**Background**

A rental firm hires out robots for fun runs, trade shows, film work and university courses. It needs a running bipedal humanoid robot that survives customers who did not pay for it. Units travel every week, run on asphalt, fall over and go out again the next morning. The firm already owns a library of motions, 36 V chargers and its own filming kit.

**Goals**

- Play the existing motions: 26 driven axes, six in each leg, five in each arm, two in the waist and two in the neck.
- Run at 2 m/s on flat ground.
- Carry 2 kg at each hand, hung or strapped on.
- Work for one hour on a charge, at 200 W on average. Staff change the battery without tools.
- Let staff exchange failed motors and cracked outer parts with hand tools and no soldering.
- Stop at a hand-held radio button, even if the main computer has hung.

**Constraints**

- Height at most 1.4 m standing, with the camera on. Mass at most 30 kg, ready to run.
- It carries an action camera on the head (68 x 30 x 43 mm, 157 g with its mount) and a streaming pack on the back (150 x 74 x 44 mm, 600 g, four M3 threads at 84 x 26 mm).
- It can be hung from a gantry for tests, and lifted by hand.
- Dry weather, 5 to 35 °C, road dust and grit.
- 3,000 units a year, at a factory cost of no more than 6,000 euros each.
- The maker has machining, sheet metal, casting, plastics and rubber moulding, printing, welding, finishing and electronics assembly, in house or at regular suppliers. Motors, gears, bearings, sensors and batteries can be bought to specification.

**Design reasoning**

**What a landing asks of a leg**

I budget 25.75 kg with camera and pack, and take a landing at 2.5 times the weight: 2.5 x 25.75 x 9.81 = 631 N on one foot. Hip to knee is 301 mm and knee to ankle 310. With the knee bent 30 degrees it stands 79 mm off the line from hip to ankle, so it sees 631 x 0.079 = 50 N m. At the hip's roll axis the body's 15.6 kg hang 104 mm to the side and the other leg's 5.1 kg 208 mm: 26 N m standing and 66 in the stride, or 58 if the body leans 20 mm over the leg. I need about 60 N m in bursts and, with half-sine landings on each foot for 31% of a stride, 58 x √(0.31 / 2) = 23 continuously.

Speed comes from the swing. At three steps a second the knee folds and straightens 90 degrees in about 0.4 s, which is 8 rad/s on average and 12 at the peak.

The arms ask less. Two kilograms 433 mm from the shoulder make 8.5 N m, and the arm itself, about 2.7 kg, adds 5.

**One gearbox in two sizes**

Twenty-four joints with a drive each means 72,000 drives a year, so the cost limit is decided here. A drive tailored to each joint would save some grams, but split that volume into small lots. I use two sizes: fourteen large ones at hips, knees, waist and the first two shoulder axes, and ten small ones further out and at the ankles. Two bought 2 N m servos move the head.

The gearing must leave a hole for cables. A plain planetary stage round a hollow 22-tooth sun gives 1 + 58/22 = 3.6:1, and more stages add length. A strain-wave gear has the ratio, but its thin flexing cup is expensive and a poor thing to drop. I choose stepped planets of 18 and 15 teeth between a fixed ring of 58 and an output ring of 55: 3.636 / (1 - 58 x 15 / (55 x 18)) = 30:1. With a tenth lost in the gears, the large motor gives 2.25 x 30 x 0.9 = 60.75, say 60 N m, and 19 rad/s, from a body 65 mm across and 66 long. The small one gives 33 N m and 33 rad/s.

Each output runs on one crossed roller bearing, which takes tilt as well as load. Below the hip, pitch and roll at full torque tilt it with 85 N m together: 631 + 2 x 85 / 0.038 = 5.1 kN, against 7 kN static. For shocks a factor of 1.4 is low: the maker must confirm it or supply a stronger one. A lip seal keeps grit out.

The housings are turned from 6061, the flanges from 7075. The end shields are die-cast, because they have wells, notches and a ledge that cools the controller board.

At the large output six M4 screws on a 12 mm radius hold by friction: 6 x 3,400 x 0.15 x 0.012 = 37 N m. Three 4 mm pins take the other 23 N m, about 700 N each, or 79 MPa on the casting.

**Keeping the feet light**

The knee drive sits on the knee axis, where it needs no linkage. At the ankle I do the opposite. Two drives beside the foot would be simple, but they would swing on a 310 mm radius. In the shin, 98 and 155 mm below the knee, the same drives have (98² + 155²) / (2 x 310²), under a fifth, of that inertia.

They work the foot through 24 mm cranks and two rods. Moving together the rods pitch it, and against each other they roll it. The heel's balls lie 27 mm behind the ankle. With the foot pitched 50 degrees that lever shrinks to 17 mm, and 50 N m puts 50 / (2 x 0.0174) = 1.44 kN in each rod. The bought rod ends carry 6 kN. Each ball sits on a plain 6 mm journal of tempered 42CrMo4: 1,440 N x 4.5 mm bends it to about 305 MPa, and no thread lies there. The ankle cross is sawn from C45 bar, with an 8 mm pin and shoulder screws in lined bushes.

**Frames that carry, skins that crack**

Load-bearing shells would save pieces, but every cracked shell would then mean a stripped limb. So metal frames join the drives, and covers only cover.

There are 30 frame castings in a robot, 90,000 a year. Milling them from solid would suit fifty robots; at this number I die-cast A380 and machine only the seats and holes. That asks for ribs of mostly 3 to 7 mm, draft on every wall and a parting that suits each shape. The thigh has crossed ribs against the yaw drive's twist. Hip frame, shoulder frame, forearm beam and foot plate are symmetrical, so one die serves both sides.

The covers are PC-ABS, 2 mm thick, mostly in front and back halves, with screws from behind. Soles are natural rubber, shoe uppers TPU, and the hands fixed-shape EPDM on a metal tang. The visor and the face's light guide are polycarbonate.

**Power through the joints**

Loops outside the limbs would snag in the first fall. Each drive has a steel tube of 7 mm bore that turns with its output, and down each limb a flat lead, 2.2 x 5.7 mm, runs through these from board to board. One end has a plug, the other pins thin enough to pass the tube, so nothing is soldered on the robot. A trunk passes both waist drives to a fused board in the pelvis. Only the camera's lead and the pack's run outside, the camera's with slack for the head.

The battery is 36 V, 6 Ah: the hour takes 200 / 36 = 5.6 Ah, and 5.5 would miss it by a minute. Its twenty 3 Ah cells stand in four rows of five, 93 x 74 mm and 65 high; the case has 97 mm between its latches, 88 behind its socket and 70 in height. At 48 g each they leave 440 of its 1,400 g for case and electronics. It slides into the back on rails and two latches hold it. Braking energy that it cannot take goes into a 1.5 ohm resistor: 44.3² / 1.5 = 1.3 kW in pulses. The stop receiver has two relays, each holding one of two series switches; either cuts all 24 drives, and the computer has no part in it.

Two M6 eyes stand on metal bosses of the torso frame for the gantry, and a cast handle sits behind the neck.

**Building it, and opening it again**

Each drive is built on the bench: bearing shrunk into the warm housing, then gears, plate, motor, end shield, cable tube and board. It is run in before it meets a frame. Pelvis, torso, neck and head follow, then each limb downward, with the lead plugged before its joint is covered. A failed drive comes out as a unit, the two of an ankle as a pair.

**Against the brief**

- 26 axes: met, 12 + 10 + 2 + 2. The firm's motions still have to be checked against each joint's travel and torque.
- Height: met, 1,271 mm over the camera.
- Mass: met on the budget, 25.75 kg; to be weighed. That leaves 4.25 kg for the thicker ribs, but the hip's roll bears under 1 kg of it.
- 2 kg a hand: met standing, with the arm straight out, 14 N m at the shoulder against 20 continuous. Running with both loads would ask 66 N m of the hip's roll, over its 60, so that takes a stronger drive there. The hands do not grip.
- 2 m/s: to be tested. The knee has the speed, 12 rad/s against 19. The hip's roll has almost nothing to spare, 58 N m against 60, and only with the body leaning. Its 23 N m over a run exceed the 20 continuous, so it needs a stronger or better cooled drive. The ankle's 50 N m carries a full landing only up to 79 mm ahead of its axis.
- One hour: not shown in the cold. A new battery's 216 Wh at 200 W is 65 minutes, but at 5 °C it gives less; if a test there misses the hour, it needs cells of more than 3 Ah. Once it has lost 7% it no longer makes the hour and has to be replaced; how many charges that takes is to be tested.
- Battery without tools: met.
- Exchange with hand tools: met for drives and screwed covers. The neck's servos unscrew too, but the head's leads run through the upper one, and plugs that pass its 4 mm grommets have yet to be chosen. Hands, soles and visor are bonded, and go with the piece that they sit on.
- Radio stop: met in the circuit, to be tested. There are no brakes, so a stopped robot sinks to the ground. With free joints it would drop. So each drive board shorts its motor's windings when the stop cuts its supply, and a capacitor holds them so for ten seconds: the joints give way slowly. Whether that brakes a leg in full swing harder than the frames bear, and how hard the robot still topples, has to be tested.
- Camera and pack: met for the fit, with an adhesive cradle and four M3 screws from inside the back cover. Whether that cover's 2 mm wall holds the pack in a fall is to be tested.
- Gantry and hand lifting: to be load-tested. The eyes are rated at 70 kg each.
- Heat and grit: to be tested. The torso's open vents need a filter. The motors' thermistors limit long stances, deep or on one leg.
- Falling over and going out again: missed. Landings and falls need thicker ribs than the frames have, as said below.
- Cost: not costed; it has to be, before release. Two drive sizes, die-cast frames and shared left and right pieces serve it.

Some weak spots remain. At peak torque I estimate the frames close to A380's 160 MPa yield, and a blocked hand at full shoulder torque would yield the arm beam locally. With landings near that peak, and falls, both need thicker ribs; how thick has to be worked out against fatigue, and whether that fits, as some ribs stand within 1 mm of a drive. Their weight eats into the hip's small reserve. Round the ankle rods only 0.3 to 0.4 mm is free, which casting tolerances can use up, so the shin needs more room there. With the arm swung as in a stride, the last few degrees of inward shoulder roll would touch the torso, and only the controller prevents it; for a fall it needs a stop. Several cover tools shut on faces with under 2 degrees of draft, and will want grease and refitting.

The model that follows doesn't yet have the thicker ribs, the better hip roll drives, the shoulder stops, the vents' filter or the added room round the ankle rods. No robot should go out for hire before they are built in, and before they, the slowed collapse and the battery are tested.

design.py (build123d, millimetres) builds the pieces and their assembly, and ends with product, the parts list, where each made piece names the folder of its shop programs. Its other words: bodies: what moves as one, the first standing still; joins: how the copies of a body hold; joints: a tree, each at 0 in the pose drawn; loops: pins that close a linkage; couples: gears, screws, belts and cables; cables: drawn only; order: each copy with the way it comes from, and how far; show: about six seconds of the product at work; yearly: how many are made in a year; spec: the ratings, loads, sizes and flows of such a product; drives: what moves each axis; tools: tool points with their payload; balances: it walks, flies, swims or balances. Part 1 of 5:

FILE: design.py
"""A 26-axis running humanoid, 1.22 m tall, in mid-stride.

Each link has its own coordinates, on the joint that moves it: with the robot upright, x is its left, y its back and z up.
Limb pieces are drawn for the left side. Most frames and covers part across y.
"""
import math
from bisect import bisect
from collections import defaultdict
from functools import cache
from itertools import accumulate
from typing import Callable, NamedTuple

from build123d import *


CUT, COMMON = Mode.SUBTRACT, Mode.INTERSECT
FRONT, BACK = -1, 1
SIDES = {"left": 1, "right": -1}
X, Y, Z = Vector(1, 0, 0), Vector(0, 1, 0), Vector(0, 0, 1)
ON_BASE = (Align.CENTER, Align.CENTER, Align.MIN)


def sin(degrees):
    return math.sin(math.radians(degrees))


def cos(degrees):
    return math.cos(math.radians(degrees))


def tan(degrees):
    return math.tan(math.radians(degrees))


def polar(radius, angle):
    return radius * cos(angle), radius * sin(angle)


# ---------------------------------------------------------------- Skeleton

HIP_TILT = 25  # the hip pitch axis falls outward
SHOULDER_TILT = 15  # the shoulder pitch axis rises outward
HIP_AXIS = Vector(cos(HIP_TILT), 0, -sin(HIP_TILT))
SHOULDER_AXIS = Vector(cos(SHOULDER_TILT), 0, sin(SHOULDER_TILT))

# Each joint's place in the link before it
WAIST_YAW = Vector(0, 0, 58)
NECK_PITCH = Vector(0, 0, 257)
NECK_YAW = Vector(0, 0, 47)
HIP_PITCH = Vector(79, 0, -91)
HIP_ROLL = Vector(25, 0, -41)
HIP_YAW = Vector(0, -7, -105)
KNEE = Vector(0, 16, -155)
ANKLE = Vector(0, 0, -310)
SHOULDER_PITCH = Vector(90, 0, 217)
SHOULDER_ROLL = Vector(42, 0, 4)
SHOULDER_YAW = Vector(0, 0, -107)
ELBOW = Vector(0, -16, -83)
FOREARM_ROLL = Vector(0, 12, -101)
SOLE_Z = -50

# The stride; pitch is positive backward, roll and yaw outward
PELVIS_HEIGHT = 693.8
PELVIS_LEAN = (-7, -1, 10)
POSE = {
    "waist roll": 0, "waist yaw": -12, "neck pitch": 4, "neck yaw": 2,
    "left hip pitch": -1, "left hip roll": -4, "left hip yaw": 0, "left knee": 53, "left ankle pitch": -27, "left ankle roll": 0,
    "right hip pitch": -61, "right hip roll": -6, "right hip yaw": -14, "right knee": 73, "right ankle pitch": -27, "right ankle roll": 0,
    "left shoulder pitch": -39, "left shoulder roll": 9, "left shoulder yaw": -29, "left elbow": -78, "left forearm roll": 11,
    "right shoulder pitch": 56, "right shoulder roll": 42, "right shoulder yaw": -13, "right elbow": -62, "right forearm roll": 2,
}


class Axle(NamedTuple):
    on: str
    moves: str
    at: Vector
    axis: tuple
    travel: tuple  # the controller's, from the upright stance; it also keeps the arms off the chest and the head


def sided(point, s):
    x, y, z = point
    return Vector(s * x, y, z)


def sided_place(place, s):
    plane = Plane(place)
    return Plane(sided(plane.origin, s), x_dir=sided(plane.x_dir, s), z_dir=sided(plane.z_dir, s)).location


AXES = {
    "waist roll": Axle("pelvis", "waist", Vector(), (0, -1, 0), (-30, 30)),
    "waist yaw": Axle("waist", "torso", WAIST_YAW, (0, 0, 1), (-150, 150)),
    "neck pitch": Axle("torso", "neck", NECK_PITCH, (1, 0, 0), (-36, 36)),
    "neck yaw": Axle("neck", "head", NECK_YAW, (0, 0, 1), (-115, 115)),
}
for side, s in SIDES.items():
    AXES |= {
        f"{side} hip pitch": Axle("pelvis", f"{side} hip", sided(HIP_PITCH, s), tuple(sided(HIP_AXIS, s) * s), (-168, 146)),
        f"{side} hip roll": Axle(f"{side} hip", f"{side} haunch", sided(HIP_ROLL, s), (0, -s, 0), (-60, 100)),
        f"{side} hip yaw": Axle(f"{side} haunch", f"{side} thigh", HIP_YAW, (0, 0, s), (-157, 157)),
        f"{side} knee": Axle(f"{side} thigh", f"{side} shin", KNEE, (1, 0, 0), (-10, 148)),
        f"{side} ankle pitch": Axle(f"{side} shin", f"{side} cross", ANKLE, (1, 0, 0), (-50, 33)),
        f"{side} ankle roll": Axle(f"{side} cross", f"{side} foot", Vector(), (0, -s, 0), (-15, 15)),
        f"{side} shoulder pitch": Axle("torso", f"{side} shoulder", sided(SHOULDER_PITCH, s), tuple(sided(SHOULDER_AXIS, s) * s), (-180, 120)),
        f"{side} shoulder roll": Axle(f"{side} shoulder", f"{side} deltoid", sided(SHOULDER_ROLL, s), (0, -s, 0), (-13, 142)),
        f"{side} shoulder yaw": Axle(f"{side} deltoid", f"{side} arm", SHOULDER_YAW, (0, 0, s), (-110, 110)),
        f"{side} elbow": Axle(f"{side} arm", f"{side} cuff", ELBOW, (1, 0, 0), (-145, 35)),
        f"{side} forearm roll": Axle(f"{side} cuff", f"{side} forearm", FOREARM_ROLL, (0, 0, s), (-110, 110)),
    }

LINKS = {"pelvis": Pos(0, 0, PELVIS_HEIGHT) * Rot(*PELVIS_LEAN)}
for name, axle in AXES.items():
    LINKS[axle.moves] = LINKS[axle.on] * Pos(axle.at) * Location((0, 0, 0), axle.axis, POSE[name])


# ---------------------------------------------------------------- Skin

WALL = 2  # of the moulded covers
COVER_DRAFT, END_DRAFT = 1.5, 0.8
SHUT_DRAFT = 3.2  # of a tall edge along which cavity and core shut on each other
WALL_FILLET = WALL / 2  # in the corner where two walls meet
UPRIGHT = Plane((0, 0, 0), x_dir=(0, 0, 1), z_dir=(0, 1, 0))  # rows: z, x from, x to, y from, y to
LENGTHWISE = Plane((0, 0, 0), x_dir=(0, 1, 0), z_dir=(0, 0, 1))  # rows: y, -x from, -x to, z from, z to
SIDEWAYS = Plane((0, 0, 0), x_dir=(0, 0, 1), z_dir=(1, 0, 0))  # rows: z, -y from, -y to, x from, x to


class Skin(NamedTuple):
    """A sculpted body. A row is (along, width from, width to, depth from, depth to, fullness, widest line); fullness 2 is an ellipse, 6 nearly square.
    An end is (length, kind): a "dome", a "barrel" about the width, an "arch" about the depth, or "flat" with a round edge; without one it is open."""
    rows: tuple
    start: tuple = None
    end: tuple = None
    at: Plane = UPRIGHT
    draft: float = COVER_DRAFT
    sections: int = 20


TORSO = Skin(((-3, -63, 63, -54, 54, 3.5, 0), (22, -67, 67, -58, 58, 3.5, 0), (50, -78, 78, -64, 66, 3.5, 0), (120, -89, 89, -71, 72, 3.5, 0),
              (178, -96, 96, -74, 72, 3.5, 0), (224, -94, 94, -70, 67, 3.5, 0), (262, -90, 90, -62, 60, 3.5, 0)), end=(20, "flat"), sections=40)
PELVIS = Skin(((-127, -35, 35, -42, 42, 4, 0), (-96, -46, 46, -49, 48, 4, 0), (-68, -58, 58, -52, 51, 4, 0), (-38, -65, 65, -53, 53, 4, 0),
               (-1, -64, 64, -53, 55, 3.8, 0)), start=(14, "flat"), end=(11, "flat"), sections=26)
HAUNCH = Skin(((-104, -40, 40, -62, 31, (5.8, 3), -7), (-80, -41.5, 41.5, -64, 31, (4.2, 3), -8), (-46, -43.5, 43.5, -67, 31, 3, -24), (-12, -45, 45, -69, 20, 2.6, -40),
               (26, -44.5, 44.5, -70, 0, 2.5, -49), (76, -42, 42, -70, -20, 2.5, -53)), end=(44, "dome"), sections=24)
THIGH = Skin(((-186, -30, 30, -9, 10, 5, 0), (-175, -31, 31, -19, 10, 5, 0), (-155, -31, 32, -24.4, 12, 5, 0), (-138, -31, 32, -26, 16, 4.5, 0), (-120, -31, 33, -32, 23, 4, 0),
              (-100, -32, 34, -41, 21, 3.6, 0), (-72, -35, 36, -48, 18, 3.3, 0), (-38, -38, 38, -52, 32, 3, 0), (0, -40, 40, -55, 38, (3.4, 3), 0)), sections=22)
SHIN = Skin(((-226, -23, 23, -22, 20, 4, 0), (-210, -26, 26, -30, 36, 4, 0), (-198, -32, 32, -40, 42, (4, 7), 0), (-180, -35, 34, -51, 45, (4, 7), 0), (-155, -37, 36, -56, 46, (4, 7), 0),
             (-98, -38, 38, -56, 45, (4, 6), 0), (-73, -38, 38, -56, 41.7, (4, 5), 0), (-44, -36, 37, -53, 18, 4, 0), (-12, -33, 36, -48, 26, 4, 0), (36, -32, 36, -44, 28, 4, 0)),
            end=(34, "barrel"), sections=34)
ANKLE_GUARD = Skin(((-280, -20.5, 20.5, -17, 20, 6, 9), (-255, -20.5, 20.5, -17, 20, 6, 9), (-227, -21, 21, -19, 20, 6, 9)), sections=6)
SHOE = Skin(((-138, -33, 33, -50, -21, 2.8, -42), (-90, -35, 35, -50, -16, 2.8, -42), (-45, -33, 33, -50, 0, 3, -42), (0, -32, 32, -50, -3, 4, -42),
             (58, -31, 31, -50, -2, 4, -42)), start=(26, "dome"), end=(22, "dome"), at=LENGTHWISE, sections=26)
DELTOID = Skin(((-72, -31, 31, -35, 31, 2.3, 0), (-58, -32.5, 32.5, -45, 32, (3.2, 2.6), -8), (-38, -34, 34, -51, 33, (4, 3), -28.6), (-28, -34.4, 34.4, -51, 30, (3.6, 3), -29.3),
                (-8, -35, 35, -51, 0, 2.8, -29.5), (35, -35.5, 35.5, -51, -10, 2.8, -29.5)), end=(34, "dome"), sections=22)
ARM_LEAN = ELBOW.Y / ELBOW.Z
ARM = Skin(tuple((*row, row[0] * ARM_LEAN) for row in ((-70, -41, 23, -26, 8, 5), (-54, -41, 24.8, -22, 16, 5), (-40, -34, 24.9, -19, 22, 3.6), (-20, -29, 28, -25, 28, 2.4),
                                                     (5, -30.5, 30.5, -30.5, 30.5, 2.2), (34, -31, 31, -34, 31, 2.3))), sections=14)
ELBOW_BARREL = (31.5, -37, 23.5)  # radius, x from, x to
CUFF = Skin(((-57, -42, 18, -30, 31, 2.1, 0), (-45, -43.5, 19.5, -31.5, 39.5, 2.2, 0), (-32, -44, 21, -32, 40.5, (2.4, 2.6), 0), (-16, -34, 24.2, -30, 40, (3.4, 3.9), 0),
             (26, -26, 24.8, -30, 40, 4.5, 0)), end=(25, "arch"), at=SIDEWAYS, sections=20)
FOREARM = Skin(((-103, -16, 16, -19, 19, 2.3, 0), (-70, -19.5, 19.5, -21, 21, 2.3, 0), (-28, -25, 25, -26, 26, 2.2, 0), (6, -27.5, 27.5, -27.5, 27.5, 2.1, 0)), sections=10)
HEAD_FRONT = Skin(((-64, -46, 46, -2.5, 97, (2.2, 3), 71), (-44, -49.5, 49.5, -3, 108, (2.2, 2.6), 71), (0, -52, 52, -4, 113, (2.2, 2.5), 71)), at=LENGTHWISE, draft=0, sections=8)
HEAD_BACK = Skin((HEAD_FRONT.rows[-1], (12, -51.4, 51.4, -3.6, 112.4, (2.2, 2.5), 71), (64, -50, 50, -2.5, 111, (2.2, 2.5), 71)), end=(40, "dome"), at=LENGTHWISE, draft=0, sections=26)
COLLAR = Skin(((254, -65, 65, -50, 50, 2.6, 0), (262, -63.5, 63.5, -48, 48, 2.6, 0), (269, -50, 50, -42, 42, 2.4, 0), (276, -39, 39, -37, 37, 2.2, 0),
               (284, -32, 32, -32, 32, 2, 0)), draft=0, sections=22)

# The hand: the palm faces -x, and every digit follows the curl of its middle surface
HAND_CURL_FROM, HAND_CURL = -150, 0.0036
PALM = ((-178, 36, 9), (-160, 39, 12), (-135, 35, 12), (-115, 23, 13), (-104, 19, 14))  # z, half width, half thickness
DIGITS = (  # z, y of the middle, half width, half thickness; from the tip
    ((-226, -37, 6, 6), (-200, -35, 7.5, 7.5), (-160, -25, 9, 8)),
    ((-236, -12, 6, 6), (-205, -11, 7.5, 7.5), (-160, -7, 8, 8)),
    ((-231, 14, 6, 6), (-203, 12, 7.5, 7.5), (-160, 10, 8, 8)),
    ((-218, 38, 5, 5), (-196, 34, 6.5, 6.5), (-160, 27, 8, 7)),
    ((-186, -68, 6.5, 6), (-164, -58, 10, 7.5), (-146, -40, 13, 8), (-124, -12, 11, 8)),
)


def half_section(x, y0, y1, high, fullness, mid, slope):
    """Half an outline, from the widest line over the crown and back, leaning in by the draft."""
    y, half = (y0 + y1) / 2, (y1 - y0) / 2
    lean = min(slope * abs(high), 0.6 * half)
    rises = [sin(a) ** (2 / fullness) if 0 < a < 180 else 0 for a in range(181)]
    fine = [(y + (half - lean * r) * math.copysign(abs(cos(a)) ** (2 / fullness), cos(a)), mid + high * r) for a, r in enumerate(rises)]
    run = [0, *accumulate(map(math.dist, fine, fine[1:]))]
    spots = [(bisect(run, run[-1] * k / 12) - 1, run[-1] * k / 12) for k in range(1, 12)]
    between = [[p + (q - p) * (s - run[i]) / (run[i + 1] - run[i]) for p, q in zip(fine[i], fine[i + 1])] for i, s in spots]
    ways = [Vector(0, -lean, way * high).normalized() * (run[-1] / 12) for way in (1, -1)]
    return Edge.make_spline([Vector(x, *p) for p in (fine[0], *between, fine[-1])], ways, parameters=list(range(13)), scale=False)


def outline_at(row, slope, half):
    x, y0, y1, z0, z1, below, above, mid = row
    arcs = [half_section(x, y0, y1, z - mid, n, mid, slope) for way, z, n in ((1, z1, above), (-1, z0, below)) if half != -way]
    return Wire(arcs + [Edge.make_line((x, y0, mid), (x, y1, mid))] * abs(half))


def closing(row, length, kind):
    """The rows of a closed end."""
    x, y0, y1, z0, z1, below, above, mid = row
    y, rows = (y0 + y1) / 2, []
    for f in (0.12, 0.2, 0.3, 0.4, 0.5, 0.6, 0.7, 0.8, 0.87, 0.93, 0.97, 0.99, 1):
        fy, fz = {"dome": (f, f), "barrel": (1, f), "arch": (f, 1 - (1 - f) ** 4 * 1.3), "flat": (1, 1)}[kind]
        edge = abs(length) * (1 - f) * (kind == "flat")
        rows.append((x + length * (1 - math.sqrt(1 - f * f)), y + (y0 - y) * fy + edge, y + (y1 - y) * fy - edge,
                     mid + (z0 - mid) * fz + edge, mid + (z1 - mid) * fz - edge, below, above, mid))
    return rows


def evenly(rows, count):
    """Rows at even steps, on curves that pass through the given ones and never overshoot them."""
    steps = [math.hypot(b[0] - a[0], max(abs(v - u) for u, v in zip(a[1:5], b[1:5]))) for a, b in zip(rows, rows[1:])]
    rates = [[(v - u) / h for u, v in zip(a, b)] for a, b, h in zip(rows, rows[1:], steps)]
    slopes = [rates[0], *([2 * p * q / (p + q) if p * q > 0 else 0 for p, q in zip(a, b)] for a, b in zip(rates, rates[1:])), rates[-1]]
    out = []
    for i in range(count):
        s, k = i * sum(steps) / (count - 1), 0
        while k < len(steps) - 1 and s > steps[k]:
            s, k = s - steps[k], k + 1
        t, h = s / steps[k], steps[k]
        out.append([(1 + 2 * t) * (1 - t) ** 2 * a + t * (1 - t) ** 2 * h * p + t * t * (3 - 2 * t) * b + t * t * (t - 1) * h * q
                    for a, b, p, q in zip(rows[k], rows[k + 1], slopes[k], slopes[k + 1])])
    return out


def laid(skin, wall=0):
    """All sections of a skin, or of the room inside that wall, which runs 1 past an open end."""
    rows = [(*r[:5], *(r[5] if isinstance(r[5], tuple) else (r[5], r[5])), r[6]) for r in skin.rows]
    near = [(rows[max(k - 1, 0)], rows[min(k + 1, len(rows) - 1)]) for k in range(len(rows))]
    rows = [(r[0], *(r[i] - (-1) ** i * wall * math.hypot(1, (b[i] - a[i]) / (b[0] - a[0])) for i in range(1, 5)), *r[5:]) for r, (a, b) in zip(rows, near)]
    for way, end in ((1, skin.start), (-1, skin.end)):
        first, *rest = rows[::way]
        first = (first[0] + way * (wall if end else -bool(wall)), *first[1:])
        rows = ((closing(first, way * (end[0] - wall), end[1]) if end else [first]) + rest)[::way]
    return evenly(rows, skin.sections)


def body(skin, half=0, wall=0):
    """The skin as a solid, or the room inside a wall. half: only what lies on that side of the widest line; a room reaches past it."""
    rows = [(*r[:7], r[7] - half * wall / 2) for r in laid(skin, wall)]
    near = [(rows[max(k - 1, 0)], rows[min(k + 1, len(rows) - 1)]) for k in range(len(rows))]
    steep = [min(math.hypot(1, max(abs(b[1] - a[1]), abs(b[2] - a[2])) / (b[0] - a[0])), 4) for a, b in near]
    lean = half * END_DRAFT * ("flat" in (skin.end or ()))
    return Solid.make_loft([skin.at * outline_at(row, tan(skin.draft) * k, half).rotate(Axis((row[0], 0, row[7]), Y), lean * (1 - 2 * i / (len(rows) - 1)))
                            for i, (row, k) in enumerate(zip(rows, steep))])


def curl(z):
    return -HAND_CURL * min(z - HAND_CURL_FROM, 0) ** 2


def hand_bodies():
    palm = Skin(tuple((z, -w, w, curl(z) - t, curl(z) + t, 2.6, curl(z)) for z, w, t in PALM), start=(8, "barrel"), at=SIDEWAYS, sections=14)
    digits = [Skin(tuple((z, -y - w, -y + w, curl(z) - t, curl(z) + t, 2, curl(z)) for z, y, w, t in rows), start=(6, "dome"), at=SIDEWAYS, sections=24) for rows in DIGITS]
    return [body(skin) for skin in (palm, *digits)]


# ---------------------------------------------------------------- Screws and holes
# Every screw that goes into metal is set with medium thread locker

PITCH = {2: 0.4, 2.5: 0.45, 3: 0.5, 4: 0.7, 5: 0.8, 6: 1, 8: 1.25}
CLEAR = {2: 2.4, 2.5: 2.9, 3: 3.4, 4: 4.5, 5: 5.5}
SUNK_HEAD = 2.24  # ISO 10642: head diameter over thread size
HEADS = {"ISO4762": {2: (3.8, 2), 2.5: (4.5, 2.5), 3: (5.5, 3), 5: (8.5, 5)}, "ISO7380": {2.5: (4.7, 1.4), 3: (5.7, 1.65), 4: (7.6, 2.2)},
         "ISO7045": {2: (4, 1.6)}, "TAPPING": {2.2: (4.2, 1.8), 2.9: (5.5, 2.4)}}
DRILL_POINT = 140
LEAD_IN = 0.3
PILOT_PLAY = 0.04  # comes off the spigot


class Drilled(NamedTuple):
    place: Location  # the mouth; z points out of the metal
    d: float
    depth: float
    tap: float = 0  # length of the thread
    sink: float = 0  # diameter of the countersink
    ream: float = 0  # length reamed
    recess: tuple = None  # counterbore: diameter, depth


def facing(point, way, across=None):
    """A place whose z points that way."""
    return Plane(Vector(point), x_dir=across, z_dir=Vector(way)).location


def flipped(place):
    return place * Rot(180, 0, 0)


def ring_of(radius, angles, z=0):
    return [Pos(*polar(radius, a), z) for a in angles]


def tapped(place, size, grip):
    """A blind thread for a screw that goes in so far."""
    return Drilled(place, size, grip + 3.2 * PITCH[size], tap=grip + 1.6 * PITCH[size])


def tapped_through(place, size, thickness):
    return Drilled(place, size, thickness + 3.6 * PITCH[size], tap=thickness + 2 * PITCH[size])


def sunk(place, size, thickness):
    return Drilled(place, CLEAR[size], thickness + 0.5, sink=SUNK_HEAD * size)


def turned(profile):
    """A solid of revolution about z through (radius, z) points."""
    points = [p for p, q in zip(profile, [*profile[1:], profile[0]]) if math.dist(p, q) > 1e-6]
    return Solid.revolve(Face(Wire.make_polygon([(r, 0, z) for r, z in points])), 360, Axis.Z)


def band(bore, outside, z0, z1):
    return [(bore / 2, z0), (outside / 2, z0), (outside / 2, z1), (bore / 2, z1)]


def hole_shape(hole, above=1):
    r = hole.d / 2
    core = r - PITCH[hole.d] / 2 if hole.tap else r - 0.1 * bool(hole.ream)
    sized = hole.tap or hole.ream
    mouth = [(r, above)]
    if hole.sink:
        mouth = [(hole.sink / 2 + above, above), (r, r - hole.sink / 2)]
    if hole.recess:
        mouth = [(hole.recess[0] / 2, above), (hole.recess[0] / 2, -hole.recess[1]), (r, -hole.recess[1])]
    step = [(r, -sized), (core, -sized)] if sized else []
    return hole.place * turned([(0, above), *mouth, *step, (core, -hole.depth), (0, -hole.depth - core / tan(DRILL_POINT / 2))])


def drill(holes):
    """Takes the holes out of the part that is being built."""
    add([hole_shape(hole) for hole in holes], mode=CUT)


def section(profile):
    """A half section, to revolve about z."""
    with BuildSketch(Plane.XZ) as sketch:
        with BuildLine():
            Polyline(*profile, close=True)
        make_face()
    return sketch.sketch


def make_ring(bore, outside, z0, z1):
    with BuildPart() as ring:
        revolve(section(band(bore, outside, z0, z1)), Axis.Z)
    return ring.part


def make_screw(standard, size, length):
    r, tip = size / 2, size * (0.8 if standard == "TAPPING" else 0.12)
    if standard == "ISO10642":
        top, head = 0, [(r, r - SUNK_HEAD * r), (SUNK_HEAD * r, 0)]
    else:
        across, top = HEADS[standard][size]
        crown = [(0.5, 0.9), (0.45, 1)] if standard == "ISO4762" else [(0.5, 0.2), (0.42, 0.65), (0.3, 1)]
        head = [(r, 0), (across / 2, 0), *((across * a, top * h) for a, h in crown)]
    with BuildPart() as screw:
        revolve(section([(0, -length), (r * (0.2 if standard == "TAPPING" else 0.76), -length), (r, tip - length), *head, (0, top)]), Axis.Z)
        with BuildSketch(Plane.XY.offset(top)):
            RegularPolygon(size / 3, 6, major_radius=False)
        extrude(amount=-0.4 * size, mode=CUT)
    return screw.part


# ---------------------------------------------------------------- Drives
# z = 0 is the output face, and the drive lies behind it, toward -z

# Five stepped planets: the sun and the fixed ring mesh with the large step, the output ring with the small one, and the carrier runs free.
# The output mesh is 5.3 wide in the large drive and 4.8 in the small one: at peak torque 460 MPa at the root and 1,160 on the flank, at most
SUN_TEETH, PLANET_TEETH, PLANETS, PRESSURE_ANGLE = 22, (18, 15), 5, 25
RING_TEETH = [SUN_TEETH + PLANET_TEETH[0] + step for step in PLANET_TEETH]  # fixed 58, output 55
CARRIER_RATIO = 1 + RING_TEETH[0] / SUN_TEETH
RATIO = round(CARRIER_RATIO / (1 - RING_TEETH[0] * PLANET_TEETH[1] / (RING_TEETH[1] * PLANET_TEETH[0])))  # exactly 30
RING_LIP, RING_WEB, RING_SPIGOT, RING_RIM, GEAR_GAP = 0.8, 1.05, 3.5, 2.3, 0.15
CAGE_T, CAGE_POST, OUTPUT_SHARE = 1, 4.5, 0.545  # each of the carrier's two cheeks; its posts, in modules; the small step's share of a planet's length
SLOTS, POLES = 18, 20
SEAL_W = 4
LIP = 1.5  # in front of the output bearing
BEARING_W = 8
BEARING_NIP = 0.15  # its seat is so much shorter, and the ring gear clamps the outer ring even at its least width, 0.12 under
BEARING_SHRINK = 0.04  # it goes into the housing at 120 C, and is still tight at 80
PLATE_T, PLATE_DISH, PLATE_FLOOR, PLATE_LIP = 2.5, 1.3, 1.5, 0.6  # the plate is dished into the windings' bore, round the teeth and the carrier
ROTOR_BEARING = (15, 21, 4)  # 6702
ROTOR_HUB, ROTOR_LIP = 25, 19
SHAFT_BORE, SHAFT_SHOULDER, SHAFT_STUB, STUB_L, SHAFT_COLLAR = 8.8, 16.6, 13.8, 2.6, 0.8
SUN_D, SUN_GRIP = 12, 6  # the sun's shank
DOG_W, DOG_DEPTH = 4, 1.5  # the slot in the rotor shaft that drives the sun's two dogs
BEARING_TIGHT, BEARING_SLIP = 0.01, 0.02  # a pressed ring, and one that is set with retaining compound
TUBE_D, TUBE_WALL, TUBE_L, TUBE_STOP = 8, 0.5, 50, 0.8
TUBE_BEARING = (8, 12, 3.5)  # MR128; it carries the tube's end, and the output's magnet with it, in the rotor shaft
# The rotor's ring repeats every 6 degrees of the joint, so the output's has to be right to 3; 0.02 of shift moves its reading by 1
ENCODER_POLES = 4  # its field turns at 19,000 rpm at most
OUTPUT_MAGNET, OUTPUT_SENSOR_R = (9, 12.5, 4), 7  # two poles; bore, outside and height. It keeps away from the rotor's steel cup, which would short its field
ROTOR_MAGNET, ROTOR_SENSOR_R = (20.8, 25.2, 1.5), 12.5  # bore, outside and height
CUP_T, CUP_DEPTH = 0.8, 5  # the steel cup that carries the one ring and screens it from the other
SENSOR_T, SENSOR_GAP = 0.9, 0.9  # nothing under the board is taller than the sensors
BOARD_D, BOARD_T, BOARD_BORE, BOARD_ROOM = 42, 1.2, 8.6, 6.3
HEAT_PAD_T, HEAT_PAD_FLAT, HEAT_PAD_SLOT = 0.3, 17, 3  # it insulates the board from the end shield, and passes its heat on
BOARD_SCREW_R, BOARD_SCREWS = 17.6, (33, 147, 295)  # the first two flank the bridge
PHASE_R, PHASES, PHASE_PIN, PHASE_HOLE = 19, (64, 90, 116), 1.3, 1.6
PEG_D, PEG_ANGLE = 3, 180  # on the potted windings; it clocks the stator in the bearing plate
SHIELD_COLLAR, SHIELD_LEDGE, PIN_CHANNEL = 6.4, 26.4, (17.5, 2)
COVER_T, COVER_SCREWS = 1.5, (90, 270)
XT30, XT30_PINS, XT30_HOLE = (10.2, 5.2), 5, 1.9  # section, pitch
SOCKET_X, PLUG_GRIP, PLUG_R = (8.7, 21.8), 5.5, 29  # from the drive's axis: the socket's pins and mouth, and the plug's back
INLET, OUTLET_W, NOTCH_DEPTH = (-13.2, 11), 9, 7.2  # the notches: y from and to of the plugs' toward +x, and a lead's toward -x
LEAD_R, GRIP_R, GRIP_L = 18, 13, 3.5  # the lead to the next drive is plugged into the board, and gripped before it bends into the tube
PLUG_Z, LEAD_Z = BOARD_ROOM - XT30[1] / 2, 1.7  # from the drive's end
RADIAL_FROM_END, WINDING_GAP = 10.1, 0.5
REAR_SCREWS = (45, 135, 225, 315)
GEAR_SCREWS = (0, 125, 235)  # uneven, so that the plate fits one way only
MOUNT_SCREWS = tuple(range(30, 360, 60))
HUB_SCREWS, HUB_PINS, HUB_RECESS = (0, 120, 240), (60, 180, 300), 5.4
OUTPUT_SCREWS = {size: [a + s * spread for a in HUB_SCREWS for s in (-1, 1)] for size, spread in (("Large", 25), ("Small", 27))}
PIN_PROUD = 2.5  # the output ring's pins stand out of the flange as dowels
GLUE_GAP = 0.05


class Drive(NamedTuple):
    name: str
    d: float
    face: float  # the housing's mounting face
    spigot: float
    flange: float
    seal: float
    bearing: tuple
    gear_w: float
    module: float
    stator: tuple  # outside, bore, stack, length over the windings
    rotor_bore: float
    mount: tuple  # each screw circle: size, radius, length
    output: tuple
    hub: tuple
    gear: tuple
    pins: tuple  # diameter, radius
    rear_r: float  # radius of the screws in the tail
    radial: tuple  # angles of the screws round the end shield
    motor: tuple  # N m rated, N m peak, rpm
    ring: float  # thickness of the frame's ring that the housing is screwed to
    disc: float  # and of the frame's disc that is screwed to the output
    flush: bool = True  # that disc's screws are countersunk
    pad: float = 0  # it is so much thicker, except under its two screws toward -x

    @property
    def bearing_front(self):
        return self.face - LIP

    @property
    def gear_front(self):
        return self.bearing_front - BEARING_W

    @property
    def gear_back(self):
        return self.gear_front - self.gear_w

    @property
    def shoulder(self):
        """The housing's, behind the output bearing's seat."""
        return self.gear_front + BEARING_NIP

    @property
    def teeth_front(self):
        return self.gear_front - RING_WEB - GEAR_GAP - CAGE_T

    @property
    def teeth_back(self):
        return self.gear_back - PLATE_DISH + 0.1

    @property
    def well(self):
        """The floor of the bearing plate's dish."""
        return self.teeth_back - CAGE_T - GEAR_GAP

    @property
    def shaft_tip(self):
        return self.well - 0.3

    @property
    def drum(self):
        """From the collar that the rotor stops on, to the other end of its seat."""
        return self.rotor_bearings[0] - 0.5 - SHAFT_COLLAR, self.rotor_bearings[1] + ROTOR_BEARING[2] + 0.6

    @property
    def motor_front(self):
        return self.gear_back - PLATE_T - 0.5

    @property
    def motor_back(self):
        return self.motor_front - self.stator[3]

    @property
    def stack_front(self):
        return self.motor_front - (self.stator[3] - self.stator[2]) / 2

    @property
    def magnets(self):
        return self.ledge + SENSOR_T + SENSOR_GAP

    @property
    def ledge(self):
        return self.motor_back - 5.5

    @property
    def end(self):
        return self.ledge - BOARD_T - BOARD_ROOM

    @property
    def edge(self):
        """The housing's rear edge, which the end shield's collar stops on."""
        return self.end + SHIELD_COLLAR

    @property
    def gear_d(self):
        return self.stator[0] - 2

    @property
    def step(self):
        """Where the planets' two steps meet."""
        return self.teeth_front - OUTPUT_SHARE * (self.teeth_front - self.teeth_back)

    @property
    def rotor_bearings(self):
        """The back faces of the two rotor bearings."""
        return self.well - PLATE_LIP - ROTOR_BEARING[2], self.motor_back + 4.2


LARGE = Drive("Large", 65, -7.5, 45, 35, 42, (30, 46), 11, 0.75, (60, 43, 15, 22), 33, (4, 27.5, 10), (4, 12, 12), (3, 8, 12), (3, 26, 20), (4, 11),
              27.5, (30, 150, 270), (0.75, 2.25, 5500), 4.5, 5)
SMALL = Drive("Small", 54, -7, 40, 30, 37, (25, 37), 10, 0.6, (50, 35, 14, 20), 26, (3, 24, 10), (3, 10, 10), (2.5, 7.3, 12), (2.5, 21.3, 18), (3, 9.5),
              24, (45, 77, 103, 135, 225, 257, 283, 315), (0.42, 1.26, 9500), 4, 4)  # an arm hangs on its end shield
# The same drives again, in the frames that the body's weight or an arm's reach bends
THICK_RING, THICK_DISC = LARGE._replace(ring=5.2), LARGE._replace(disc=6)
THICK_BOTH = THICK_RING._replace(disc=THICK_DISC.disc)
THICK_SMALL = SMALL._replace(ring=THICK_RING.ring, disc=7.2, output=(*SMALL.output[:2], 12))
CRANK_DRIVE = SMALL._replace(disc=3.7, pad=1.5)  # a crank is thick where its own rod bends it, and thin where the other rod passes


def housing_outside(g):
    """From the nose to the rear edge."""
    r, spigot, nose = g.d / 2, (g.spigot - PILOT_PLAY) / 2, g.face + SEAL_W
    return [(spigot - LEAD_IN, nose), (spigot, nose - LEAD_IN), (spigot, g.face), (r - LEAD_IN, g.face), (r, g.face - LEAD_IN), (r, g.edge + LEAD_IN), (r - LEAD_IN, g.edge)]


def housing_bore(g):
    """From the rear edge to the lip: seats of stator, ring gear and output bearing."""
    stator, gear, bearing, lip = (g.stator[0] + GLUE_GAP) / 2, (g.gear_d + BEARING_SLIP) / 2, (g.bearing[1] - BEARING_SHRINK) / 2, g.flange / 2 + 2.25
    return [(stator + LEAD_IN, g.edge), (stator, g.edge + LEAD_IN), (stator, g.stack_front), (gear + LEAD_IN, g.stack_front), (gear, g.stack_front + LEAD_IN), (gear, g.shoulder),
            (bearing + LEAD_IN, g.shoulder), (bearing, g.shoulder + LEAD_IN), (bearing, g.bearing_front), (lip, g.bearing_front), (lip, g.face)]


def seal_bore(g):
    nose = g.face + SEAL_W
    return [(g.seal / 2 + LEAD_IN, nose), (g.seal / 2, nose - LEAD_IN), (g.seal / 2, g.face)]


def radial_places(g, radius):
    return [facing((*polar(radius, a), g.end + RADIAL_FROM_END), (*polar(1, a), 0)) for a in g.radial]


def housing_holes(g):
    mount = [tapped(p, g.mount[0], g.mount[2] - g.ring) for p in ring_of(g.mount[1], MOUNT_SCREWS, g.face)]
    gear = [tapped(flipped(p), g.gear[0], g.gear[2] - g.gear_w - PLATE_T - BEARING_NIP) for p in ring_of(g.gear[1], GEAR_SCREWS, g.shoulder)]
    return mount + gear + [sunk(p, 2.5, 2.5) for p in radial_places(g, g.d / 2 - 0.15)]


def make_housing(g):
    with BuildPart() as housing:
        revolve(section(housing_outside(g) + housing_bore(g) + seal_bore(g)[::-1]), Axis.Z)
        drill(housing_holes(g))
    return housing.part


def flange_outside(g):
    """From the hub's end to the output face."""
    hub, r, back = (g.bearing[0] + BEARING_TIGHT) / 2, (g.flange - PILOT_PLAY) / 2, g.gear_front + RING_SPIGOT + 0.1
    return [(hub - LEAD_IN, back), (hub, back + LEAD_IN), (hub, g.bearing_front), (r - 0.6, g.bearing_front), (r, g.bearing_front + 1), (r, -LEAD_IN), (r - LEAD_IN, 0)]


def tube_seat(g):
    """From the hub's end to the shoulder that the cable tube stops on."""
    r, back, stop = (TUBE_D + GLUE_GAP) / 2, flange_outside(g)[0][1], g.magnets + TUBE_STOP + TUBE_L
    return [(r + LEAD_IN, back), (r, back + LEAD_IN), (r, stop), (TUBE_D / 2 - TUBE_WALL, stop)]


def tube_mouth():
    r = TUBE_D / 2 - TUBE_WALL
    return [(r + TUBE_WALL, 0), (r, -2 * TUBE_WALL)]


def flange_holes(g):
    thick, size = -flange_outside(g)[0][1], g.hub[0]
    return [*(tapped(p, g.output[0], g.output[2] - g.disc) for p in ring_of(g.output[1], OUTPUT_SCREWS[g.name])),
            *(Drilled(p, CLEAR[size], thick + 0.5, recess=(2 * size, HUB_RECESS)) for p in ring_of(g.hub[1], HUB_SCREWS)),
            *(Drilled(p, g.pins[0], thick + 1.5, ream=thick + 0.5) for p in ring_of(g.pins[1], HUB_PINS))]


def make_flange(g):
    with BuildPart() as flange:
        revolve(section(flange_outside(g) + tube_mouth() + tube_seat(g)[::-1]), Axis.Z)
        drill(flange_holes(g))
    return flange.part


def cage_radii(g):
    return (SUN_TEETH + 3) * g.module / 2, (RING_TEETH[1] - 5) * g.module / 2


def tooth_rim(g):
    """The radius to which the ring gear stands back into the plate's dish."""
    return (RING_TEETH[0] / 2 + 1.8) * g.module


def plate_outside(g):
    """From the hub's end to the face on the ring gear."""
    r, hub, end, back = (g.gear_d - PILOT_PLAY) / 2, ROTOR_HUB / 2, g.rotor_bearings[0], g.gear_back - PLATE_T
    bulge, floor = cage_radii(g)[1] + 2, g.well - PLATE_FLOOR
    return [(hub - LEAD_IN, end), (hub, end + LEAD_IN), (hub, floor), (bulge - LEAD_IN, floor), (bulge, floor + LEAD_IN), (bulge, back),
            (r - LEAD_IN, back), (r, back + LEAD_IN), (r, g.gear_back - 0.1), (r - 0.1, g.gear_back)]


def plate_dish(g):
    """From the face on the ring gear down to the floor."""
    rim, cage, ledge = tooth_rim(g) + 0.2, cage_radii(g)[1] + 0.4, g.gear_back - PLATE_DISH
    return [(rim + PLATE_DISH, g.gear_back), (rim, ledge), (cage, ledge), (cage, g.well)]


def rotor_seat(mouth, way, lip_end):
    """The seat of a rotor bearing, from its mouth to the end of its lip. The rear one is deeper, and takes up the scatter of the lengths."""
    r, floor = (ROTOR_BEARING[1] + BEARING_SLIP) / 2, mouth + way * (ROTOR_BEARING[2] + 0.3 * (way < 0))
    return [(r + LEAD_IN, mouth), (r, mouth + way * LEAD_IN), (r, floor), (ROTOR_LIP / 2, floor), (ROTOR_LIP / 2, lip_end)]


def plate_holes(g):
    back = g.gear_back - PLATE_T
    return [*(sunk(flipped(p), g.gear[0], PLATE_T) for p in ring_of(g.gear[1], GEAR_SCREWS, back)), Drilled(flipped(Pos(*polar(g.gear[1], PEG_ANGLE), back)), PEG_D, PLATE_T + 0.5)]


def make_bearing_plate(g):
    with BuildPart() as plate:
        revolve(section(plate_outside(g) + plate_dish(g) + rotor_seat(g.rotor_bearings[0], 1, g.well)[::-1]), Axis.Z)
        drill(plate_holes(g))
    return plate.part


def shaft_front(g):
    """From the sun's end to the collar that the rotor stops on."""
    journal, neck, collar = (ROTOR_BEARING[0] + BEARING_TIGHT) / 2, SHAFT_SHOULDER / 2, g.rotor_bore / 2 + 0.6
    tip, seat, rotor = g.shaft_tip, g.rotor_bearings[0], g.drum[0]
    return [(journal - LEAD_IN, tip), (journal, tip - LEAD_IN), (journal, seat), (neck, seat), (neck, rotor + SHAFT_COLLAR), (collar, rotor + SHAFT_COLLAR), (collar, rotor)]


def shaft_rear(g):
    """From the encoder's end to the collar."""
    stub, journal, neck, drum = (SHAFT_STUB - GLUE_GAP) / 2, (ROTOR_BEARING[0] + BEARING_TIGHT) / 2, SHAFT_SHOULDER / 2, (g.rotor_bore - GLUE_GAP) / 2
    back, (rotor, drum_end) = g.rotor_bearings[1], g.drum
    seat = back + ROTOR_BEARING[2]
    return [(stub - LEAD_IN, back - STUB_L), (stub, back - STUB_L + LEAD_IN), (stub, back), (journal - LEAD_IN, back), (journal, back + LEAD_IN), (journal, seat), (neck, seat),
            (neck, drum_end), (drum - LEAD_IN, drum_end), (drum, drum_end + LEAD_IN), (drum, rotor)]


def sun_seat(g):
    r, tip = (SUN_D + BEARING_SLIP) / 2, g.shaft_tip
    return [(r + LEAD_IN, tip), (r, tip - LEAD_IN), (r, tip - SUN_GRIP), (SHAFT_BORE / 2, tip - SUN_GRIP)]


def tube_bearing_seat(g):
    """From the shaft's rear end inward; its floor is relieved under the inner ring."""
    r, tail = (TUBE_BEARING[1] + BEARING_SLIP) / 2, g.rotor_bearings[1] - STUB_L
    floor = tail + TUBE_BEARING[2]
    return [(r + LEAD_IN, tail), (r, tail + LEAD_IN), (r, floor), (r - 0.6, floor), (r - 0.6, floor + 0.5), (SHAFT_BORE / 2, floor + 0.5)]


def make_rotor_shaft(g):
    with BuildPart() as shaft:
        revolve(section([*shaft_front(g), *shaft_rear(g)[::-1], *tube_bearing_seat(g), *sun_seat(g)[::-1]]), Axis.Z)
        with BuildSketch(Plane.XY.offset(sun_seat(g)[0][1])):
            Rectangle(SHAFT_SHOULDER, DOG_W)
        extrude(amount=-DOG_DEPTH, mode=CUT)
    return shaft.part


def shield_outside(g):
    """From the hub's end to the rear edge."""
    r, spigot, hub, mouth, floor = g.d / 2, g.stator[0] / 2, ROTOR_HUB / 2, g.rotor_bearings[1] + ROTOR_BEARING[2], g.motor_back - WINDING_GAP
    return [(hub - LEAD_IN, mouth), (hub, mouth - LEAD_IN), (hub, floor + 3), (hub + 3, floor), (spigot - LEAD_IN, floor), (spigot, floor - LEAD_IN), (spigot, g.edge),
            (r - LEAD_IN, g.edge), (r, g.edge - LEAD_IN), (r, g.end + LEAD_IN), (r - LEAD_IN, g.end)]


def shield_well(g):
    """The room of the board and the encoder rings, as cast: from the rear edge to the lip."""
    rim, ledge, step, cup = g.rear_r - 2.6, g.ledge + HEAT_PAD_T, g.magnets + ROTOR_MAGNET[2] + CUP_T + 0.6, ROTOR_MAGNET[0] / 2 + 0.7
    return [(rim + 0.1, g.end), (rim - 0.2, ledge), (SHIELD_LEDGE / 2 + 0.1, ledge), (SHIELD_LEDGE / 2 - 0.1, step), (cup, step), (cup - 0.2, g.magnets + CUP_DEPTH + CUP_T + 0.6)]


def shield_notches(g):
    """The ways of the plugs and the lead through the rim, and the channel for the soldered pins under the board; all have draft."""
    def bar(y0, y1, floor, x0, x1):
        lean = (floor - g.end + 1) * tan(2)
        outline = Wire.make_polygon([(x0, y, z) for y, z in ((y0, floor), (y1, floor), (y1 + lean, g.end - 1), (y0 - lean, g.end - 1))])
        return Solid.extrude(Face(outline), (x1 - x0, 0, 0))

    (rim, ledge), (wide, deep) = shield_well(g)[1], PIN_CHANNEL
    channel = bar(-wide / 2, wide / 2, ledge + deep, -g.d, g.d) & turned([(0, ledge - 1), (rim - 0.1, ledge - 1), (rim - 0.3, ledge + deep + 1), (0, ledge + deep + 1)])
    return [bar(*INLET, g.end + NOTCH_DEPTH, 1, g.d), bar(-OUTLET_W / 2, OUTLET_W / 2, g.end + NOTCH_DEPTH, -g.d, -1), channel]


def shield_holes(g):
    face = g.ledge + HEAT_PAD_T
    ledge = shield_outside(g)[3][1] - face
    return [*(tapped_through(flipped(p), 2, ledge) for p in ring_of(BOARD_SCREW_R, BOARD_SCREWS, face)),
            *(Drilled(flipped(p), 3, ledge + 0.5) for p in ring_of(PHASE_R, PHASES, face)),
            *(tapped(flipped(p), 3, 6) for p in ring_of(g.rear_r, REAR_SCREWS, g.end)),
            *(tapped(flipped(p), 2, 5 - COVER_T) for p in ring_of(g.rear_r - 0.5, COVER_SCREWS, g.end)),
            *(tapped(p, 2.5, 4.2) for p in radial_places(g, g.stator[0] / 2))]


def make_end_shield(g):
    seat = rotor_seat(g.rotor_bearings[1] + ROTOR_BEARING[2], -1, shield_well(g)[-1][1])
    with BuildPart() as shield:
        revolve(section(shield_outside(g) + shield_well(g) + seat[::-1]), Axis.Z)
        add(shield_notches(g), mode=CUT)
        drill(shield_holes(g))
    return shield.part


def cover_screws(g):
    return [flipped(p) for p in ring_of(g.rear_r - 0.5, COVER_SCREWS, g.end - COVER_T)]


def make_drive_cover(g):
    """It goes on last, over the plugs."""
    r, outer, hole = g.d / 2, g.end - COVER_T, CLEAR[2] / 2
    with BuildPart() as cover:
        revolve(section([(0, outer), (r - 1, outer), (r - 0.1, g.end - 0.6), (r, g.end), (0, g.end)]), Axis.Z)
        add([p * turned([(0, 0), (SUNK_HEAD, 0), (hole, hole - SUNK_HEAD), (hole - 0.02, -COVER_T), (0, -COVER_T)]) for p in cover_screws(g)], mode=CUT)
    return cover.part


def make_cable_tube():
    return make_ring(TUBE_D - 2 * TUBE_WALL, TUBE_D - BEARING_SLIP, 0, TUBE_L)


def make_rotor_magnet():
    """Both encoder rings stand on z = 0, each over its own sensor. This one's cup stops on the shaft's shoulder."""
    (bore, outside, high), hub, top = ROTOR_MAGNET, SHAFT_STUB / 2 + 1, LARGE.rotor_bearings[1] - LARGE.magnets
    with BuildPart() as ring:
        revolve(section([(bore / 2 - CUP_T, 0), (outside / 2, 0), (outside / 2, high + CUP_T), (bore / 2, high + CUP_T), (bore / 2, CUP_DEPTH + CUP_T), (hub, CUP_DEPTH + CUP_T),
                         (hub, top), (SHAFT_STUB / 2, top), (SHAFT_STUB / 2, CUP_DEPTH), (bore / 2 - CUP_T, CUP_DEPTH)]), Axis.Z)
    return ring.part


def make_output_magnet():
    """The lip of its steel hub stops on the tube's end, and keeps the cable off that edge."""
    (_, outside, high), seat, lip = OUTPUT_MAGNET, (TUBE_D + GLUE_GAP) / 2, TUBE_D / 2 - TUBE_WALL
    with BuildPart() as ring:
        revolve(section([(lip + 0.4, 0), (outside / 2, 0), (outside / 2, high), (seat + LEAD_IN, high), (seat, high - LEAD_IN), (seat, TUBE_STOP), (lip, TUBE_STOP), (lip, 0.4)]), Axis.Z)
    return ring.part


def socket_pins():
    return [(SOCKET_X[0], s * XT30_PINS / 2) for s in (1, -1)]


def keyed(x, inset):
    """The XT30's section across x, lying on z = 0; one end is bevelled, so that it mates one way only."""
    with BuildSketch(Plane.YZ.offset(x)) as outline:
        with Locations((0, XT30[1] / 2)):
            Rectangle(*(size - 2 * inset for size in XT30))
        chamfer(outline.vertices().group_by(Axis.X)[0], 1.5 - 0.6 * inset)
    return outline.sketch


def make_socket():
    """z = 0 is the board's face."""
    pins, mouth = SOCKET_X
    with BuildPart() as socket:
        extrude(keyed(mouth, 0), amount=pins + 3 - mouth)
        extrude(keyed(mouth, 0.6), amount=-PLUG_GRIP - 0.2, mode=CUT)
        with Locations(*((x, y, -BOARD_T - 0.6) for x, y in socket_pins())):
            Cylinder(0.8, BOARD_T + 4, align=ON_BASE)
        with Locations(*((x + 2, y, XT30[1] / 2) for x, y in socket_pins())):
            Box(4, 1.2, 1.2)
    return socket.part


def make_plug():
    mouth = SOCKET_X[1]
    with BuildPart() as plug:
        extrude(keyed(mouth, 0), amount=PLUG_R - mouth)
        extrude(keyed(mouth, 0.6), amount=-PLUG_GRIP)
    return plug.part


def make_drive_board():
    """Most parts face the cover; the two angle sensors are on the underside."""
    with BuildPart() as board:
        with BuildSketch():
            Circle(BOARD_D / 2)
            Circle(BOARD_BORE / 2, mode=CUT)
            with Locations(*(polar(BOARD_SCREW_R, -a) for a in BOARD_SCREWS)):
                Circle(1.1, mode=CUT)
            with Locations(*(polar(PHASE_R, -a) for a in PHASES)):
                Circle(PHASE_HOLE / 2, mode=CUT)
            with Locations(*socket_pins()):
                Circle(XT30_HOLE / 2, mode=CUT)
        extrude(amount=BOARD_T)
    return board.part

def make_heat_pad():
    """An open ring: its gap and its flat clear the soldered pins, its slots the screws and the phase pins."""
    with BuildPart() as pad:
        with BuildSketch():
            Circle(BOARD_D / 2)
            Circle(SHIELD_LEDGE / 2, mode=CUT)
            Rectangle(BOARD_D, PIN_CHANNEL[0] - 2, align=(Align.MAX, Align.CENTER), mode=CUT)
            with Locations((HEAT_PAD_FLAT, 0)):
                Rectangle(10, BOARD_D, align=(Align.MIN, Align.CENTER), mode=CUT)
            for radius, angles in ((BOARD_SCREW_R, BOARD_SCREWS), (PHASE_R, PHASES)):
                for angle in angles:
                    SlotCenterPoint(polar(BOARD_D / 2, angle), polar(radius, angle), HEAT_PAD_SLOT, mode=CUT)
        extrude(amount=HEAT_PAD_T)
    return pad.part


def make_cable_grip():
    """It pinches the flat lead's edges, so that no twist reaches the solder. z = 0 is the face that it is bonded to, and x = 0 its outer end."""
    with BuildPart() as grip:
        Box(GRIP_L, OUTLET_W - 0.2, BOARD_ROOM, align=(Align.MIN, Align.CENTER, Align.MAX))
        with Locations((0, 0, -2.4)):
            Box(GRIP_L, 5.4, BOARD_ROOM, align=(Align.MIN, Align.CENTER, Align.MAX), mode=CUT)
    return grip.part


def make_output_race(g, inner):
    """One ring of the output bearing, a thin section that the bearing maker supplies to the drive's size."""
    pitch, middle, h = sum(g.bearing) / 4, g.gear_front + BEARING_W / 2, (g.bearing[1] - g.bearing[0]) / 8
    gap, back = (-0.25, g.bearing[0] / 2) if inner else (0.25, g.bearing[1] / 2)
    with BuildPart() as ring:
        revolve(section([(back, g.gear_front), (pitch + gap, g.gear_front), (pitch + gap / 10, middle - h), (pitch + gap / 10 + h, middle), (pitch + gap / 10, middle + h),
                         (pitch + gap, g.bearing_front), (back, g.bearing_front)]), Axis.Z)
    return ring.part


def make_ball_race(size, inner):
    bore, outside, width = size
    parting = bore + 0.4 * (outside - bore)
    return make_ring(bore, parting, 0, width) if inner else make_ring(parting + 0.1, outside, 0, width)


def make_seal(g):
    """Drawn free: the lip and the rubber case are larger than the room that they get."""
    shaft, case, nose = g.flange / 2 - 0.25, g.seal / 2 + 0.12, g.face + SEAL_W
    with BuildPart() as seal:
        revolve(section([(case, g.face), (case, nose), (shaft + 0.6, nose), (shaft, g.face + 1.5), (shaft, g.face + 1), (shaft + 1, g.face + 1), (shaft + 1.4, nose - 1),
                         (case - 1, nose - 1), (case - 1, g.face)]), Axis.Z)
    return seal.part


def make_ring_gear(g):
    """The fixed ring; its lip holds the output bearing in."""
    teeth, sleeve, lip, floor = RING_TEETH[0] * g.module / 2, RING_TEETH[1] * g.module / 2 + RING_RIM + GEAR_GAP, g.bearing[1] / 2 - 2, g.gear_front - RING_LIP
    with BuildPart() as ring:
        revolve(section([(lip, g.gear_front), (g.gear_d / 2, g.gear_front), (g.gear_d / 2, g.gear_back), (tooth_rim(g) + g.gear_back - g.teeth_back, g.gear_back),
                         (tooth_rim(g), g.teeth_back), (teeth, g.teeth_back), (teeth, g.step), (sleeve, g.step), (sleeve, floor), (lip, floor)]), Axis.Z)
        with Locations(*ring_of(g.gear[1], GEAR_SCREWS, g.gear_front)):
            Hole(CLEAR[g.gear[0]] / 2)
    return ring.part


def make_output_ring(g):
    """Its hub clamps the bearing's inner ring against the flange, and its three pins run on through the flange."""
    teeth, hub, web, front = RING_TEETH[1] * g.module / 2, (g.bearing[0] - BEARING_SLIP) / 2, g.gear_front - RING_WEB, g.gear_front + RING_SPIGOT
    face, rim, lip, cage = g.gear_front - RING_LIP - GEAR_GAP, g.step + GEAR_GAP, g.bearing[1] / 2 - 2 - GEAR_GAP, cage_radii(g)[1] + 2 * GEAR_GAP
    with BuildPart() as ring:
        revolve(section([(SHAFT_BORE / 2, front), (hub - LEAD_IN, front), (hub, front - LEAD_IN), (hub, g.gear_front), (hub + 2, g.gear_front), (hub + 2, g.gear_front - GEAR_GAP),
                         (lip, g.gear_front - GEAR_GAP), (lip, face), (teeth + RING_RIM, face), (teeth + RING_RIM, rim), (teeth, rim), (teeth, g.teeth_front + GEAR_GAP),
                         (cage, g.teeth_front + GEAR_GAP), (cage, web), (SHAFT_BORE / 2, web)]), Axis.Z)
        with BuildSketch(Plane.XY.offset(front)):
            with Locations(*(polar(g.pins[1], a) for a in HUB_PINS)):
                Circle(g.pins[0] / 2 - 0.01)
        extrude(amount=PIN_PROUD - front)
        chamfer(ring.edges().group_by(Axis.Z)[-1], LEAD_IN)
        with Locations(*ring_of(g.hub[1], HUB_SCREWS, front)):
            Hole(g.hub[0] / 2)
    return ring.part


def make_carrier(g):
    """Two cheeks, tied by posts, hold each planet's pin at both ends."""
    orbit = (SUN_TEETH + PLANET_TEETH[0]) * g.module / 2
    with BuildPart() as carrier:
        for z in (g.teeth_back - CAGE_T, g.teeth_front):
            revolve(section(band(*(2 * r for r in cage_radii(g)), z, z + CAGE_T)), Axis.Z)
        with BuildSketch(Plane.XY.offset(g.teeth_back)):
            with PolarLocations(cage_radii(g)[1] - (CAGE_POST + 0.3) * g.module / 2, PLANETS, 180 / PLANETS):
                Circle(CAGE_POST * g.module / 2)
        extrude(amount=g.teeth_front - g.teeth_back)
        for teeth, z0, z1 in zip(PLANET_TEETH, (g.teeth_back, g.step), (g.step, g.teeth_front)):
            with BuildSketch(Plane.XY.offset(z0)):
                with PolarLocations(orbit, PLANETS):
                    Circle(teeth * g.module / 2 - 0.04)
            extrude(amount=z1 - z0)
    return carrier.part


def make_sun(g):
    with BuildPart() as sun:
        with BuildSketch(Plane.XY.offset(g.shaft_tip + 0.2)):
            Rectangle(ROTOR_BEARING[0] - 0.8, DOG_W - GLUE_GAP)
            Circle(SHAFT_BORE / 2, mode=CUT)
        extrude(amount=-DOG_DEPTH)
        chamfer(sun.edges().filter_by(Axis.X).group_by(Axis.Z)[0], LEAD_IN)
        revolve(section(band(SHAFT_BORE, SUN_D, g.shaft_tip - SUN_GRIP, g.gear_front - RING_WEB - 2 * GEAR_GAP)), Axis.Z)
        revolve(section(band(SHAFT_BORE, SUN_TEETH * g.module, g.teeth_back, g.step)), Axis.Z)
    return sun.part


def make_stator(g):
    outside, bore, stack, _ = g.stator
    with BuildPart() as stator:
        with BuildSketch(Plane.XY.offset(g.stack_front)):
            Circle(outside / 2)
            Circle(bore / 2, mode=CUT)
            with PolarLocations(bore / 2, SLOTS):
                Rectangle(11, 3.4, mode=CUT)
        extrude(amount=-stack)
    return stator.part


def make_windings(g):
    """The coils, and the three phase pins that are soldered into the board."""
    outside, bore, stack, _ = g.stator
    with BuildPart() as windings:
        for z0, z1 in ((g.stack_front, g.motor_front), (g.motor_back, g.stack_front - stack)):
            revolve(section(band(bore + 2.6, outside - 3.6, z0, z1)), Axis.Z)
        with BuildSketch(Plane.XY.offset(g.stack_front)):
            with PolarLocations(bore / 2 + 3.5, SLOTS):
                Rectangle(3.8, 3.2)
        extrude(amount=-stack)
        with BuildSketch(Plane.XY.offset(g.motor_back)):
            with Locations(*(Rot(0, 0, a) * Pos(PHASE_R - 1, 0) for a in PHASES)):
                Rectangle(bore / 2 + 4 - PHASE_R, 2, align=(Align.MIN, Align.CENTER))
        extrude(amount=1.2)
        peg = PEG_D / 2 - 0.03
        add(Pos(*polar(g.gear[1], PEG_ANGLE), g.motor_front) * turned([(0, 0), (peg, 0), (peg, 1.9), (peg - 0.6, 2.7), (0, 2.7)]))
        with BuildSketch(Plane.XY.offset(g.motor_back)):
            with Locations(*(polar(PHASE_R, a) for a in PHASES)):
                Circle(PHASE_PIN / 2)
        extrude(amount=g.ledge - BOARD_T - 0.8 - g.motor_back)
    return windings.part


def make_rotor(g):
    outer = g.stator[1] / 2 - 0.6
    with BuildPart() as rotor:
        with BuildSketch(Plane.XY.offset(g.stack_front)):
            Circle(outer)
            Circle(g.rotor_bore / 2, mode=CUT)
            with PolarLocations(outer, POLES):
                Rectangle(4, 0.5, mode=CUT)  # between the magnets
        extrude(amount=-g.stator[2])
        revolve(section(band(0, g.rotor_bore + 1.4, g.drum[0], g.stack_front)), Axis.Z, mode=CUT)
    return rotor.part


# ---------------------------------------------------------------- Where the drives sit

WAIST_ROLL_Y, HIP_ROLL_Y, SHOULDER_ROLL_Y, CRANK_Y = 31, -41, -31, 17  # output faces
KNEE_X, ELBOW_X = 21, 26
CRANK_Z = {"upper": -98, "lower": -155}
CRANK_SIDE = {"upper": 1, "lower": -1}
BALL_D, BALL_W, BALL_BORE = 12.7, 9, 6
STUD_THREAD, STUD_GRIP, STUD_AF, STUD_COLLAR, STUD_END = 8, 6.6, 13, 2.5, 4  # each ball sits on the plain journal of a steel stud
CRANK_R, CRANK_BOSS, STUD_BOSS = 24, 6, 15
CRANK_BALL = CRANK_BOSS + STUD_COLLAR + BALL_W / 2
HEEL_BALL = Vector(22, 27, 0)
KNEE_CABLE = Vector(0, -sin(19), cos(19))  # the way the knee's cable leaves


def across_y(point, way):
    """A place whose z points that way and whose y is the link's."""
    return facing(point, way, Y.cross(way))


class Mount(NamedTuple):
    drive: Drive
    housing: str  # the link that holds the housing, and the drive's place in it
    at: Location
    output: str  # the link that is screwed to the output, and the drive's place in that
    out: Location
    covered: bool = True  # by its own rear cover
    open_tail: bool = False  # it is plugged on the robot and closed after that; the others get their leads on the bench, with the board bare


MOUNTS = {
    "waist roll": Mount(THICK_BOTH, "pelvis", facing(Y * WAIST_ROLL_Y, Y, X), "waist", facing(Y * WAIST_ROLL_Y, Y, -Z), False, True),
    "waist yaw": Mount(LARGE, "torso", facing((0, 0, 0), -Z, Y), "waist", facing(WAIST_YAW, -Z, -Y)),
    "hip pitch": Mount(THICK_DISC, "pelvis", facing(HIP_PITCH, HIP_AXIS, -Y), "hip", across_y((0, 0, 0), HIP_AXIS)),
    "hip roll": Mount(THICK_DISC, "hip", facing(HIP_ROLL + Y * HIP_ROLL_Y, -Y, Z), "haunch", facing(Y * HIP_ROLL_Y, -Y, Z), False, True),
    "hip yaw": Mount(THICK_RING._replace(flush=False), "haunch", facing(HIP_YAW, -Z, -Y), "thigh", facing((0, 0, 0), -Z, -X)),
    "knee": Mount(THICK_BOTH, "thigh", facing(KNEE + X * KNEE_X, X, KNEE_CABLE), "shin", across_y(X * KNEE_X, X), False, True),
    **{f"{level} crank": Mount(CRANK_DRIVE, "shin", facing((0, CRANK_Y, z), Y, Z), f"{level} crank", Pos()) for level, z in CRANK_Z.items()},
    "shoulder pitch": Mount(LARGE, "torso", facing(SHOULDER_PITCH, SHOULDER_AXIS, Y), "shoulder", across_y((0, 0, 0), SHOULDER_AXIS)),
    "shoulder roll": Mount(THICK_DISC, "shoulder", facing(SHOULDER_ROLL + Y * SHOULDER_ROLL_Y, -Y, Z - X), "deltoid", facing(Y * SHOULDER_ROLL_Y, -Y, Z), False, True),
    "shoulder yaw": Mount(SMALL._replace(flush=False), "deltoid", facing(SHOULDER_YAW, -Z, -Y), "arm", facing((0, 0, 0), -Z, -X), False),
    "elbow": Mount(THICK_SMALL, "arm", facing(ELBOW + X * ELBOW_X, X, -ELBOW), "cuff", across_y(X * ELBOW_X, X), True, True),
    "forearm roll": Mount(SMALL, "cuff", facing(FOREARM_ROLL, -Z, X), "forearm", facing((0, 0, 0), -Z, X), False),
}


# ---------------------------------------------------------------- Die-cast frames

DIE_INSIDE, DIE_OUTSIDE = 6, 12  # the draft rule's constants for aluminium: a face that shrinks onto the die, and one that shrinks off it
SEAT_DRAFT = 0.56  # only where a screw's head or a cover's boss bears on the cast face
EDGE_DRAFT = 2
CAST_STOCK = 0.3  # on a face that is milled
RECESS = 0.8  # the pilot recess for an output flange or a drive's tail
TAIL_T = 6
RIB, WEB = 3.4, 3
RIB_FILLET, CORNER_FILLET = 1.5, 3  # at a rib's root, and where the load turns a corner
SPINE = 5.2  # a main rib; all ribs are measured at half their height
GATE_T = 2.6
CABLE_HOLE = 11.5  # a lead's plugs pass it
POST_D, PAD_T, TOWER_BORE = 6, 5, 10


class Parting(NamedTuple):
    origin: Vector
    pull: Vector = Y
    lean: float = 0  # along the pull, for each mm of z

    @property
    def normal(self):
        return (self.pull - Z * self.lean).normalized()

    def under(self, point):
        return Vector(point) - self.pull * ((Vector(point) - self.origin).dot(self.normal) / self.pull.dot(self.normal))


MIDDLE = Parting(Vector())
